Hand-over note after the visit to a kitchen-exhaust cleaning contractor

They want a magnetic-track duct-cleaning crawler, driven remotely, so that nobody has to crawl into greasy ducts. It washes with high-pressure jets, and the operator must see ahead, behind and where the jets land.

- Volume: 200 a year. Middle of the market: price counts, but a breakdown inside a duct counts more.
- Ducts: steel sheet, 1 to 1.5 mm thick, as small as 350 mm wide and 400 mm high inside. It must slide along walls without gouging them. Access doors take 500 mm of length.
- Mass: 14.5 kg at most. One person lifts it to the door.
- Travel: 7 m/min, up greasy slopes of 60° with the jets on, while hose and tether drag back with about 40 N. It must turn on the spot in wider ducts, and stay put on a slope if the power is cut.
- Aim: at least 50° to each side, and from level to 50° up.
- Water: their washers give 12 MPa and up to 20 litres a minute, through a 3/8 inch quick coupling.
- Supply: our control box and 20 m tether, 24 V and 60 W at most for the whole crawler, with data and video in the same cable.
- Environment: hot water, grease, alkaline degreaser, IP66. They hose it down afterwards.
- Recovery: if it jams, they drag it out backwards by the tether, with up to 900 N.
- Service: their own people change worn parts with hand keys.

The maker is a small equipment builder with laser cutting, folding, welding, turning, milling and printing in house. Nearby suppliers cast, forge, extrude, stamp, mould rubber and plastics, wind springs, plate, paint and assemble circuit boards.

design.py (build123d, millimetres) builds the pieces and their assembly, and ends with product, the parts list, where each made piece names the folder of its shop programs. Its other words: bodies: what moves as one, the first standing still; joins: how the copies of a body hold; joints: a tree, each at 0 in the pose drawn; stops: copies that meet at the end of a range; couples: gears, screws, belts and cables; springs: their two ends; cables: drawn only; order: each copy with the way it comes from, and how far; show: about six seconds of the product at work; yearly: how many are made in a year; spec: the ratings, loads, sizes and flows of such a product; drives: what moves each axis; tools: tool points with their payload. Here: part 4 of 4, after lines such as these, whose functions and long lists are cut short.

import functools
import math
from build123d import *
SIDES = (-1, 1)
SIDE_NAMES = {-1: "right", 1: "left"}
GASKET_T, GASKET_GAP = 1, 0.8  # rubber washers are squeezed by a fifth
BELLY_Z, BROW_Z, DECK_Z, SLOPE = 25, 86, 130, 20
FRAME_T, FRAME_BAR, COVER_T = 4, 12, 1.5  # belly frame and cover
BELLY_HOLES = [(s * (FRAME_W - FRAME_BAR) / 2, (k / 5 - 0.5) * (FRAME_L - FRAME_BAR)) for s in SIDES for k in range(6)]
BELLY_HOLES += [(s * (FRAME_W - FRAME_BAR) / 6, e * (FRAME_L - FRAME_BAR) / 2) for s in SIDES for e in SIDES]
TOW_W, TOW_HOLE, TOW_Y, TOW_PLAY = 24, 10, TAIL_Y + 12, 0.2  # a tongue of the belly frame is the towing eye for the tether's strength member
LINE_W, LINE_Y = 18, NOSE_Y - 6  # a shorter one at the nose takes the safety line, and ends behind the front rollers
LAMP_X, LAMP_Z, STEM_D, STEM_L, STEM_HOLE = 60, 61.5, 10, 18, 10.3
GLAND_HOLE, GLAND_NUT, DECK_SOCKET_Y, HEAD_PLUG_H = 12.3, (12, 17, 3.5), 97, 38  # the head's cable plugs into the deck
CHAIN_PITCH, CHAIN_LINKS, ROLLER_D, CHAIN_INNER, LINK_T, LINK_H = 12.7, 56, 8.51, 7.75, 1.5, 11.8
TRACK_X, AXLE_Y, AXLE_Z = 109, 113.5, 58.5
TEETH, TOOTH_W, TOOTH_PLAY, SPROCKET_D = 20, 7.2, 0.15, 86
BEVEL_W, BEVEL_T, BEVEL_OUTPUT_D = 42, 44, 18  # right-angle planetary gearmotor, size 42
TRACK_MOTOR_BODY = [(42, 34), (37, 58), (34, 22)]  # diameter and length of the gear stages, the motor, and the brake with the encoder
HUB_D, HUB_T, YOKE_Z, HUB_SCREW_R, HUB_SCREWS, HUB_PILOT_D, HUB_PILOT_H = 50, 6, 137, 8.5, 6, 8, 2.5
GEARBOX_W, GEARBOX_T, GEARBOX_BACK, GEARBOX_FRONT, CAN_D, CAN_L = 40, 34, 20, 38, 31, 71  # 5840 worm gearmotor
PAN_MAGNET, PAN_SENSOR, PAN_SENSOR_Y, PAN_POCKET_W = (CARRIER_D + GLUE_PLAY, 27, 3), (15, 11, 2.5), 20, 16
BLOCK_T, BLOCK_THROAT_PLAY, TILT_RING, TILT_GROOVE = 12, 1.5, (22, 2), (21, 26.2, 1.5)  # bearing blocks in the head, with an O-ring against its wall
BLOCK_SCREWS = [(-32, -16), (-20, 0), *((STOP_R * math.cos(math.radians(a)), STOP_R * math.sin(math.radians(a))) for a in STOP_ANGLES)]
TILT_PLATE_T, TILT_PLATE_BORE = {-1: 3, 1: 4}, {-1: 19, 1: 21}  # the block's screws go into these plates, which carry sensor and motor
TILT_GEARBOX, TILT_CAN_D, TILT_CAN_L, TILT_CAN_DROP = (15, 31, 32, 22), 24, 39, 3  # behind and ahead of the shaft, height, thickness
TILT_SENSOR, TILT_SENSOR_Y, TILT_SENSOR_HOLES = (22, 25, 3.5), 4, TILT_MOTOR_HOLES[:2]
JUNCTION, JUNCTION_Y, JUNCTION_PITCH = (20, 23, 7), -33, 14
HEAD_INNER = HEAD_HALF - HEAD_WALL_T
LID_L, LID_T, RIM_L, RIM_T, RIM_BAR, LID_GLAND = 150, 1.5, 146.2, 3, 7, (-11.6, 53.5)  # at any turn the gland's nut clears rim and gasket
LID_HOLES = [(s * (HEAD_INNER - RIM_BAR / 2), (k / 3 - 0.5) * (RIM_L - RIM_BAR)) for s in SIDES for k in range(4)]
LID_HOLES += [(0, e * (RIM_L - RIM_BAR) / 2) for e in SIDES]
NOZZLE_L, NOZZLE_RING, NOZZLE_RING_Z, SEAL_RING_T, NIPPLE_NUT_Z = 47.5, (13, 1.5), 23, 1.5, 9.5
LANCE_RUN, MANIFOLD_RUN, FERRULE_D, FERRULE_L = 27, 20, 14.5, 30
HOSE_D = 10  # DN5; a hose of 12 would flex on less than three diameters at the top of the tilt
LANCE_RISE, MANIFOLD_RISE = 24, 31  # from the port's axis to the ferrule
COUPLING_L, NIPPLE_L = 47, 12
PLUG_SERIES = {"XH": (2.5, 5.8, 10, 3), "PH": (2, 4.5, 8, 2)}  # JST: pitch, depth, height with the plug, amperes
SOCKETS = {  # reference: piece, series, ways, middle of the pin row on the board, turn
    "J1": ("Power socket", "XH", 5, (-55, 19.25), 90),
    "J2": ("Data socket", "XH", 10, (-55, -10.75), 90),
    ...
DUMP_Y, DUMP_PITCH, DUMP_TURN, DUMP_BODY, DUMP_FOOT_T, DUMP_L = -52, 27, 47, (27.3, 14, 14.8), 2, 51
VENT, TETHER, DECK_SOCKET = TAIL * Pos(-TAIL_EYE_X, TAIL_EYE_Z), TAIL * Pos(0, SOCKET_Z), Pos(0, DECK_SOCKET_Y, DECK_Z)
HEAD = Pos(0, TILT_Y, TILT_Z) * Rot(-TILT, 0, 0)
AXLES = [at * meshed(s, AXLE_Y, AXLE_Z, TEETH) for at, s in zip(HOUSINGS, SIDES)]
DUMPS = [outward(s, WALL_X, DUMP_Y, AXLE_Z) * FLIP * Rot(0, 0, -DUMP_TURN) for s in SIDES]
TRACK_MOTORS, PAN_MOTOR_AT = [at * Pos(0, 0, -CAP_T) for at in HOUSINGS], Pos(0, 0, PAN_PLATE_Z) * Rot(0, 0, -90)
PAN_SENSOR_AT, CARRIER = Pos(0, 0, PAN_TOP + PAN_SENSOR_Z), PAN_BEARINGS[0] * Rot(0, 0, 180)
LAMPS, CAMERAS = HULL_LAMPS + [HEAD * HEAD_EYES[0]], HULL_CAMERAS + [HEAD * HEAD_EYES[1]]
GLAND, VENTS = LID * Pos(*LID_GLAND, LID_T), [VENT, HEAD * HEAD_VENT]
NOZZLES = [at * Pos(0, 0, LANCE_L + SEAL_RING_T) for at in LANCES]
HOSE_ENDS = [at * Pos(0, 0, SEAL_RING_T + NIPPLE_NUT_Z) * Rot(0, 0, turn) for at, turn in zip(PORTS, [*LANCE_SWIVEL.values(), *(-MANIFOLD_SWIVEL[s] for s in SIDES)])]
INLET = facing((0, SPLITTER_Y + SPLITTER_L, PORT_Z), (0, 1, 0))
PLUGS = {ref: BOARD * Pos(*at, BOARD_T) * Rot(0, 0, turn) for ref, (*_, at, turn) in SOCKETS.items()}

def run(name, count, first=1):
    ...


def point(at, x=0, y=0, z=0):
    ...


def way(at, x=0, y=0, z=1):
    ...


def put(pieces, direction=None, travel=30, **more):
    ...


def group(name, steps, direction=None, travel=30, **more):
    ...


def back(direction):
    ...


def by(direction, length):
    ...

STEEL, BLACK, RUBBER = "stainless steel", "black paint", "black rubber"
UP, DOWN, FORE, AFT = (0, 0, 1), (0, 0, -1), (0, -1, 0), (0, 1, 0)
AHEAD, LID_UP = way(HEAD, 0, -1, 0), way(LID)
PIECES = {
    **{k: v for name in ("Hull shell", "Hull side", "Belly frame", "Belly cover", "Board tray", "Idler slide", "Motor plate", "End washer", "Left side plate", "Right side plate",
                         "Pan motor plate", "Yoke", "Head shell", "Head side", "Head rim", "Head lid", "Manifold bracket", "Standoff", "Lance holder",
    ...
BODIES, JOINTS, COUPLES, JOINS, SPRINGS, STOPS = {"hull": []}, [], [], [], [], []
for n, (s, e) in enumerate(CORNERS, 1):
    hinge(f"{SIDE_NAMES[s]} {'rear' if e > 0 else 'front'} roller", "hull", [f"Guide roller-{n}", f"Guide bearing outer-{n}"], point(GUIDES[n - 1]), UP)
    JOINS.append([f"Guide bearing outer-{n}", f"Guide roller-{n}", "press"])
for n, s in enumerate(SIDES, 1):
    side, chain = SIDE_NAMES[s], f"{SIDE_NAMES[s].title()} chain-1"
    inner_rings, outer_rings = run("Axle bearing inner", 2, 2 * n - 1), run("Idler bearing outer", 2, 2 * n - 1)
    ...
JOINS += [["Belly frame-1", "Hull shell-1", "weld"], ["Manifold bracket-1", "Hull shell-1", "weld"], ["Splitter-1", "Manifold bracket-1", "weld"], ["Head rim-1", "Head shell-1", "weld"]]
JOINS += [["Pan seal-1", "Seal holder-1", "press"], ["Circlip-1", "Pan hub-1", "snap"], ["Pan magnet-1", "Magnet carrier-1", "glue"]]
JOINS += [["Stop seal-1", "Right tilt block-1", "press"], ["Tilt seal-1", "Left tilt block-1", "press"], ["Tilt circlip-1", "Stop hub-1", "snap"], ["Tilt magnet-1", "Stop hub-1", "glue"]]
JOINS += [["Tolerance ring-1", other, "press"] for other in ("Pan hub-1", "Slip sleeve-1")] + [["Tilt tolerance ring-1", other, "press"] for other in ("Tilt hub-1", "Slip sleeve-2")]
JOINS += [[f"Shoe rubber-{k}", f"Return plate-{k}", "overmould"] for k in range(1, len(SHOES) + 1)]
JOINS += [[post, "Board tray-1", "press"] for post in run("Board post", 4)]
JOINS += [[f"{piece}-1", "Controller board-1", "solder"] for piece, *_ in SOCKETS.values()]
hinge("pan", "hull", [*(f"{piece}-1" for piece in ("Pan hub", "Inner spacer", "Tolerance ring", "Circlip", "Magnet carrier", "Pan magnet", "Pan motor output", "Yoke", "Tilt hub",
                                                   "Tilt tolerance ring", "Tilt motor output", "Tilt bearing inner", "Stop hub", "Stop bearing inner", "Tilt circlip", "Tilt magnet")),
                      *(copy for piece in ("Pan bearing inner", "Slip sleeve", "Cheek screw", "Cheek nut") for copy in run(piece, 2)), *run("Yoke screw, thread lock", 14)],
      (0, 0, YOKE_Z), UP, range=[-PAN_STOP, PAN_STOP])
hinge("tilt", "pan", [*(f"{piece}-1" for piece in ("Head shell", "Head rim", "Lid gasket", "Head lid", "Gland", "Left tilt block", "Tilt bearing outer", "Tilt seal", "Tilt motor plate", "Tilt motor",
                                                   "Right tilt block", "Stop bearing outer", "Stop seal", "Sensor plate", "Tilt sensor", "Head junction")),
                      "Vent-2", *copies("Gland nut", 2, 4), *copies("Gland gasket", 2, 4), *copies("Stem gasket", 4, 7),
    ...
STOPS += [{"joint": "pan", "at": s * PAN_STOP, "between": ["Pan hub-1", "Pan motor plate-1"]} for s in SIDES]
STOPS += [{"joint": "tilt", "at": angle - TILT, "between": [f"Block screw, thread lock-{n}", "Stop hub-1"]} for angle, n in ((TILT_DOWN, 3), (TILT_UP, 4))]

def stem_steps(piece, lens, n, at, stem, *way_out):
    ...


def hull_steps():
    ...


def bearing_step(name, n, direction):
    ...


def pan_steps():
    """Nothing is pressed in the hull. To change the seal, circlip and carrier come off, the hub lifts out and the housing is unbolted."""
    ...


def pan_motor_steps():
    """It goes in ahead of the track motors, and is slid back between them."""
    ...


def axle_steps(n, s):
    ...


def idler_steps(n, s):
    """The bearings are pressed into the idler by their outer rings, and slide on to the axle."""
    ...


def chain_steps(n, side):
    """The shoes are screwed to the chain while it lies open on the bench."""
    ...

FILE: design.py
def track_steps(n, s):
    """Rail, tensioner and sprockets go on one by one. The chain is then drawn in along the rail's lip, and closed with its link while the tensioner is held down."""
    out, side = (s, 0, 0), SIDE_NAMES[s].title()
    wheel = group(f"wheel {n}", [put(f"Tension wheel-{n}"), put(f"Wheel bush-{n}", back(out))], out)
    steps = [*group(f"rail {n}", [put(f"Chain rail-{n}"), put(f"Spring post-{n}", UP)], out, 45), put(f"Tension spring-{n}", UP, 45)]
    steps += group(f"tensioner {n}", [put(f"Tension arm-{n}"), put(f"Pivot bush-{n}", back(out), 40), *wheel, put(f"Wheel screw-{n}", out)], out, 45)
    steps += [*idler_steps(n, s), put(f"Key-{n}", way(AXLES[n - 1], 1, 0, 0), 10), *(put(f"{piece}-{n}", out) for piece in ("Sprocket", "End washer", "End screw, thread lock"))]
    steps += group(f"track {n}", chain_steps(n, side), in_place="wound")
    plate = [put(f"{side} side plate-1"), put(run("Guide spacer", 2, 2 * n - 1), UP)]
    for k in (2 * n - 1, 2 * n):
        plate += group(f"roller {k}", [put(f"Guide roller-{k}"), bearing_step("Guide", k, UP)], UP)
    plate += [put(run("Guide screw", 2, 2 * n - 1), UP), put(run("Guide nut", 2, 2 * n - 1), DOWN)]
    return steps + group(f"side plate {n}", plate, out) + [put(run("Plate screw, thread lock", 4, 4 * n - 3), out)]


def tilt_steps(n, s):
    """The plate centres itself on the hub before the block's screws are tightened."""
    out, inward, kind, lift = (s, 0, 0), (-s, 0, 0), "Tilt" if s > 0 else "Stop", way(HEAD, 0, 0, 60)
    block = [put(f"{SIDE_NAMES[s].title()} tilt block-1"), put(f"{kind} seal-1", inward), bearing_step(kind, 1, inward), put(f"Tilt O-ring-{n}", out)]
    steps = group(f"tilt block {n}", block, path=[by(inward, 7.8), lift])
    if s > 0:
        motor = [put(["Tilt motor-1", "Tilt motor output-1"]), put("Tilt motor plate-1", out), put(run("Tilt motor screw, thread lock", 4), out)]
        steps += group("tilt hub", [put("Tilt hub-1"), put("Tilt tolerance ring-1", inward), put("Slip sleeve-2", inward)], out)
        steps += group("tilt motor", motor, path=[by(inward, 12.5), lift])
    else:
        plate = [put("Sensor plate-1"), put(["Tilt sensor-1", "Head junction-1"], inward), put(run("Sensor plate screw, thread lock", 4), out)]
        steps += [*group("stop hub", [put("Stop hub-1"), put("Tilt magnet-1", inward)], out), put("Tilt circlip-1", path=[by(inward, 4), lift])]
        steps += group("tilt sensor", plate, path=[by(inward, 2.5), lift])
    return steps + [put(run(piece, len(BLOCK_SCREWS), 4 * n - 3), out) for piece in ("Block washer", "Block screw, thread lock")]


def head_steps():
    steps = [put("Head shell-1")]
    for n, s in enumerate(SIDES, 1):
        steps += [put(f"Head side-{n}", (s, 0, 0)), put(f"Lance holder-{n}", (s, 0, 0))]
    steps += [put("Head rim-1", LID_UP), *stem_steps("Lamp", "Lamp LED", 4, LAMPS[-1], 4, [4, 0, 0], by(LID_UP, 50)), *stem_steps("Camera", "Camera lens", 3, CAMERAS[-1], 7, [-4, 0, 0], by(LID_UP, 50))]
    steps += [put("Gland gasket-4", back(AHEAD)), put("Vent-2", back(AHEAD)), put("Gland nut-4", path=[by(AHEAD, 12), by(LID_UP, 50)]), *tilt_steps(2, 1), *tilt_steps(1, -1)]
    lid = [put("Head lid-1"), put("Gland gasket-2", LID_UP), put("Gland-1", LID_UP), put("Gland nut-2", back(LID_UP))]
    steps += [put("Lid gasket-1", LID_UP), put(run("Lid limiter", len(LID_HOLES)), LID_UP), *group("lid", lid, LID_UP)]
    steps += [put(run(piece, len(LID_HOLES)), LID_UP) for piece in ("Lid washer", "Lid screw, thread lock")]
    return steps + [put(run("Seal ring", 2, 5), AHEAD), *(put([f"Nozzle-{n}", f"Nozzle ring-{n}"], AHEAD) for n in (1, 2)), put(run("Seal ring", 2), back(AHEAD)), put(run("Nipple", 2), back(AHEAD))]


ORDER = [
    *hull_steps(),
    *pan_steps(),
    *(step for n, s in enumerate(SIDES, 1) for step in axle_steps(n, s)),
    *pan_motor_steps(),
    *group("controller", [put("Controller board-1"), put([f"{piece}-1" for piece, *_ in SOCKETS.values()], DOWN)], DOWN, 70),
    put(run("Board screw", 4), DOWN),
    put("Belly gasket-1", DOWN), put(run("Belly limiter", len(BELLY_HOLES)), DOWN), put("Belly cover-1", DOWN),
    *(put(run(piece, len(BELLY_HOLES)), DOWN) for piece in ("Belly washer", "Belly screw, thread lock")),
    *(step for n, s in enumerate(SIDES, 1) for step in track_steps(n, s)),
    put(run("Seal ring", 2, 3), FORE), put(run("Nipple", 2, 3), FORE),
    put("Inlet ring-1", AFT), put("Water coupling-1", AFT), put(run("Long hose end", 2), FORE, 12),
    put("Yoke-1", UP), put(run("Yoke screw, thread lock", HUB_SCREWS), UP),
    *(step for n, s in enumerate(SIDES, 1) for step in (put(f"Cheek screw-{n}", (s, 0, 0)), put(f"Cheek nut-{n}", (-s, 0, 0), 10))),
    *group("head", head_steps(), UP, 70),
    *(put(run("Yoke screw, thread lock", 4, HUB_SCREWS + 4 * n - 3), (s, 0, 0)) for n, s in enumerate(SIDES, 1)),
    *(put(f"Hose end-{n}", path=[by(AHEAD, -10), [s * 40, 0, 0]]) for n, s in enumerate(SIDES, 1)),
    put("Head plug-1", UP),
]


def cable(d, *through, finish=RUBBER):
    return {"d": d, "finish": finish, "through": [[body, list(at), list(direction)] for body, at, direction in through]}


def from_plug(ref):
    return "hull", point(PLUGS[ref], z=PLUG_SERIES[SOCKETS[ref][1]][2]), DOWN

def into_stem(body, at):
    return body, point(at, z=GASKET_GAP - STEM_L), way(at)


def in_hull(at, direction):
    return "hull", at, direction


def in_head(at, direction):
    return "tilt", point(HEAD, *at), way(HEAD, *direction)


def hose(n, *loop):
    start = "hull", point(HOSE_ENDS[n + 2], MANIFOLD_RISE + FERRULE_L, 0, MANIFOLD_RUN), way(HOSE_ENDS[n + 2], 1, 0, 0)
    end = "tilt", point(HOSE_ENDS[n], LANCE_RISE + FERRULE_L, 0, LANCE_RUN), way(HOSE_ENDS[n], -1, 0, 0)
    return cable(HOSE_D, start, *loop, end, finish="#16191e rubber")


def dump_lead(n, end, direction, *through):
    """It is soldered to a tag of the resistor, under a sleeve."""
    return cable(2, from_plug("J13"), *(in_hull(*stage) for stage in through), in_hull(point(DUMPS[n], end * DUMP_L / 2, 0, DUMP_BODY[2] / 2), direction))


TRACK_MOTOR_END = AXLE_Y - BEVEL_W / 2 - sum(length for _, length in TRACK_MOTOR_BODY)
JUNCTION_X, JUNCTION_REAR, JUNCTION_FRONT = BLOCK_T + TILT_PLATE_T[-1] - HEAD_INNER + JUNCTION[2] / 2, JUNCTION_Y + JUNCTION[0] / 2, JUNCTION_Y - JUNCTION[0] / 2
TILT_CAN_END = (HEAD_INNER - BLOCK_T - TILT_PLATE_T[1] - TILT_CAN_D / 2, -TILT_GEARBOX[1] - TILT_CAN_L, -TILT_CAN_DROP)

# Supply: the control box (left out) sends 24 V down the tether. Its latching stop button cuts that supply, and so all four drives, and the track brakes close.
# The controller reads the current at R24 and eases the tracks' speed to stay within 2.3 A, with the brakes 2.5 A, 60 W. The tether's strength member is shackled to the towing eye.
#   24 V: tether socket, power lead, J1 (two 3 A contacts a pole), 4 A slow fuse in a holder, reverse diode D1; feeds four DRV8871 bridges and both converters.
#   Brake supply, 24 V, 0.2 A: from the fuse through D5, ahead of D1. What the motors return cannot reach it, so the brakes close without the controller, which senses the stop here.
#   Chopper: a descent returns up to 16 W. Comparator U12 switches Q3 on at 26.7 V and off at 25.9, under D2's 28.5; the two dump resistors on J13 then take 21 W.
#   12 V, 0.7 A: converter U7; four lamps (switched by Q1) and three cameras.  5 V, 0.1 A: converter U8; controller, RS-485, encoders, angle sensors.
# Right and left track motor with encoder and brake: bridges U3 and U4 (limit 2.3 A, 10 N m), brake switch Q2 (0.1 A each), J3 and J4, eight-core leads.
# Pan motor: bridge U5 (limit 0.43 A, 5 N m), J5; pan sensor: J12. The pan and tilt worms hold without brakes.
# Tilt motor: bridge U6 (limit 0.27 A, 2.5 N m); with tilt sensor, head lamp and head camera by J6, the deck's socket, the nine-core head cable and the head junction.
# Nose lamps J7 and J8, tail lamp J9, nose camera J10, tail camera J11. Each camera has a twisted pair of its own, apart from ground, to J2 and down the tether, as has RS-485.
# The water hoses are SAE 100R18 DN5: thermoplastic with a fibre braid, 21 MPa, least bend radius 25 mm, 315 mm long and heat-set to the loop that they have at mid-tilt.
# Over all pan and tilt they bend to R 30, three diameters, and at 0.02 N m2 each their spring is 1.2 N m at most on the tilt: with the head's weight and seals the tilt motor gives 1.7 of its 2 N m
CABLES = [
    hose(0, ("hull", (12, 157, 302), (0.35, 0.05, 1)), ("pan", (25, 125, 344), (0.05, -1, 0.2)), ("tilt", (-8, 55, 288), (-0.55, -0.45, -1))),
    hose(1, ("hull", (41, 152, 328), (0, -0.35, 1)), ("pan", (38, 107, 356), (-0.05, -1, -0.05)), ("tilt", (38, 49, 291), (0.1, -0.2, -1))),
    *(cable(4, from_plug(ref), in_hull((s * 41, TRACK_MOTOR_END, 61), AFT)) for s, ref in zip(SIDES, ("J3", "J4"))),
    cable(3, from_plug("J5"), in_hull((19, -12, 49), AFT), in_hull((0, 84, 42), AFT), in_hull(point(PAN_MOTOR_AT, 8 - GEARBOX_FRONT - CAN_L, 0, -(GEARBOX_T + CAN_D) / 2), UP)),
    cable(2.5, from_plug("J12"), in_hull((9, -16, 52), AFT), in_hull((16, 32, 51), (0.2, 1, 0)), in_hull((21, 56, 76), UP), in_hull((12, 47, 100), (-0.7, -1, 0.1)),
          in_hull(point(PAN_SENSOR_AT, 0, PAN_SENSOR_Y + PAN_SENSOR[1] / 2, -PAN_SENSOR[2] / 2), FORE)),
    cable(6, from_plug("J6"), in_hull((-14, -10, 47), (-0.1, 1, 0)), in_hull((-19, 34, 48), (-0.1, 1, 0.2)), in_hull((-21, 60, 74), (0, 0.5, 1)), in_hull((-11, 82, 97), (0.7, 0.9, 0.6)),
          in_hull(point(DECK_SOCKET, z=GASKET_GAP - 10), UP)),
    # The head's cable, a flexible one in a PUR sheath, stands in a loop of 230 mm between the hoses: over all pan and tilt it bends to R 21.5, 3.5 diameters
    cable(6, in_hull(point(DECK_SOCKET, z=GASKET_GAP + HEAD_PLUG_H), UP), in_hull((8, 116, 209), (0.35, 0.75, 1)), in_hull((16, 128, 267), (-0.2, -0.6, 1)), ("pan", (0, 92, 279), (-0.5, -1, -0.5)),
          ("tilt", point(GLAND, z=24), back(LID_UP)), ("tilt", point(GLAND, z=GASKET_GAP - 8), back(LID_UP))),
    # The sheath ends in the gland, and the cores go on between sensor and motor.
    cable(4, ("tilt", point(GLAND, z=GASKET_GAP - 8), back(LID_UP)), *(in_head((LID_GLAND[0], y, 2), (0, -1, 0)) for y in (-1, -8)), in_head((JUNCTION_X, JUNCTION_REAR, 2), (0, -1, 0))),
    cable(2, in_head((JUNCTION_X - 1.5, TILT_SENSOR_Y - TILT_SENSOR[0] / 2, -7), (0, -1, 0)), in_head((JUNCTION_X - 1.5, JUNCTION_REAR, -7), (0, -1, 0))),
    cable(2.5, in_head((JUNCTION_X, JUNCTION_FRONT, 7), (0, -1, 0)), in_head((-15, -72, 5), (0, -1, 0)), in_head((-5.5, -83, 1), (1, 0, -0.3)), in_head(TILT_CAN_END, (0, 1, 0))),
    cable(2.5, in_head((JUNCTION_X, JUNCTION_FRONT, -1), (0, -1, 0)), into_stem("tilt", LAMPS[-1])),
    cable(2.5, in_head((JUNCTION_X, JUNCTION_FRONT, -8), (0, -1, 0)), in_head((-12, -70, -11), (0.3, -1, 0)), in_head((4, -83, -10), (1, -0.2, 0.1)), into_stem("tilt", CAMERAS[-1])),
    *(cable(3, from_plug(ref), in_hull((s * 47, -121, 53), (s, -0.7, 0)), into_stem("hull", at)) for s, ref, at in zip(SIDES, ("J7", "J8"), LAMPS)),
    cable(3, from_plug("J10"), in_hull((0, -124, 55), FORE), into_stem("hull", CAMERAS[0])),
    cable(3, from_plug("J9"), in_hull((-48, -52, 38), (0.5, 1, -0.3)), in_hull((-24, 20, 33), AFT), in_hull((-20, 98, 48), (0, 0.7, 1)), in_hull((-22, 118, 96), (-0.1, 0.6, 1)), into_stem("hull", LAMPS[2])),
    cable(3, from_plug("J11"), in_hull((-54, -60, 32), (0.3, 1, -0.1)), in_hull((-18, 20, 29), AFT), in_hull((-12, 98, 38), (0.1, 1, 1)), in_hull((-3, 122, 92), (0.1, 0.25, 1)), into_stem("hull", CAMERAS[1])),
    dump_lead(0, -1, (-0.7, 0, 0.7), ((-62, -62, 63), (-0.3, -1, 0))),
    dump_lead(0, 1, (-1, 0.2, 0), ((-58, -43, 49), (-0.3, 0.4, -1))),
    dump_lead(1, -1, (1, 0, 0), ((-40, -51, 59), (1, 0, 0)), ((30, -60, 54), (1, -0.2, -0.2))),
    dump_lead(1, 1, (0.7, 0, 0.7), ((-42, -48, 63), (1, 0.1, 0)), ((52, -44, 63), (1, 0.2, 0))),
    cable(4, from_plug("J1"), in_hull((47, -36, 38), (-0.5, 1, -0.3)), in_hull((24, 20, 34), AFT), in_hull((12, 100, 40), (-0.2, 1, 0.2)), in_hull(point(TETHER, -4, 0, GASKET_GAP - 18), AFT)),
    cable(4, from_plug("J2"), in_hull((52, -58, 32), (-0.4, 1, -0.1)), in_hull((15, 20, 29), AFT), in_hull((2, 100, 33), (-0.1, 1, 0.3)), in_hull(point(TETHER, 3, 0, GASKET_GAP - 18), AFT)),
]

TRACK_SPEED = round(7000 / 60 / (TEETH * CHAIN_PITCH) * 360)  # 7 m a minute
JET = 22  # newtons from each nozzle at 12 MPa
HOSE_SPRING = 1.2  # N m of both hoses, at the ends of the ranges

product = {
    "name": "Magnetic-track duct-cleaning crawler robot",
    "yearly": 200,
    "pieces": PIECES,
    "bodies": BODIES,
    "joins": JOINS,
    "joints": JOINTS,
    "stops": STOPS,
    "couples": COUPLES,
    "springs": SPRINGS,
    "drives": [
        *({"joint": f"{SIDE_NAMES[s]} track", "by": [f"Track motor-{n}", f"Track motor output-{n}"], "rated": 8, "peak": 10, "speed": TRACK_SPEED, "brake": True} for n, s in enumerate(SIDES, 1)),
        {"joint": "pan", "by": ["Pan motor-1", "Pan motor output-1"], "rated": 4, "peak": 5, "speed": 30},
        {"joint": "tilt", "by": ["Tilt motor-1", "Tilt motor output-1"], "rated": 2, "peak": 2.5, "speed": 30},
    ],
    "tools": [{"on": "Nozzle-1", "at": point(NOZZLES[0], z=NOZZLE_L), "payload_kg": 0}],
    "cables": CABLES,
    "order": ORDER,
    "show": [
        {"light": True, "seconds": 0.3},
        {"move": {"right track": 180, "left track": 180, "tilt": -35}, "seconds": 1.3},
        {"move": {"right track": 330, "left track": 330, "pan": -50, "tilt": -10}, "seconds": 1.1},
        {"move": {"right track": 600, "left track": 600, "pan": 50}, "seconds": 1.8},
        {"move": {"right track": 720, "left track": 480, "pan": 0, "tilt": 20}, "seconds": 1.1},
        {"move": {"tilt": 0}, "seconds": 0.6},
    ],
    "spec": {
        "size": [305, 440, 355],
        "grams": 14500, "volts": 24, "watts": 60, "ip": 66, "use": "wet",
        "flows": [{"of": "water", "bar": 120, "in": start, "out": end, "bore": bore} for n in (0, 1) for start, end, bore in (
            (point(INLET, z=COUPLING_L - 1), point(HOSE_ENDS[n + 2], MANIFOLD_RISE + FERRULE_L - 2, 0, MANIFOLD_RUN), 4),
            (point(HOSE_ENDS[n], LANCE_RISE + FERRULE_L - 2, 0, LANCE_RUN), point(NOZZLES[n], z=NOZZLE_L - 1), 1))],
        "loads": [*({"on": f"Nozzle-{n}", "newtons": JET, "way": back(AHEAD)} for n in (1, 2)), {"on": "Water coupling-1", "newtons": 40, "way": AFT},
                  {"on": "Water coupling-1", "newtons": 100, "way": DOWN}, {"on": "Guide roller-1", "newtons": 100, "way": [1, 0, 0]},
                  {"on": "Handle-1", "newtons": 290, "way": UP}, {"on": "Handle-2", "newtons": 150, "way": UP},  # the weight, and at the nose the first shoes' pull
                  {"on": "Belly frame-1", "newtons": 900, "way": AFT, "at": [0, TOW_Y + TOW_HOLE / 2, BELLY_Z + FRAME_T / 2]},  # dragged out on braked tracks
                  {"on": "Belly frame-1", "newtons": 444, "way": FORE, "at": [0, LINE_Y - TOW_HOLE / 2, BELLY_Z + FRAME_T / 2]},  # a slip on the safety line
                  {"joint": "tilt", "newton_metres": HOSE_SPRING}, {"joint": "pan", "newton_metres": HOSE_SPRING},
                  {"in": "Splitter-1", "bar": 120}, {"in": "Lance holder-1", "bar": 120}],
    },
}
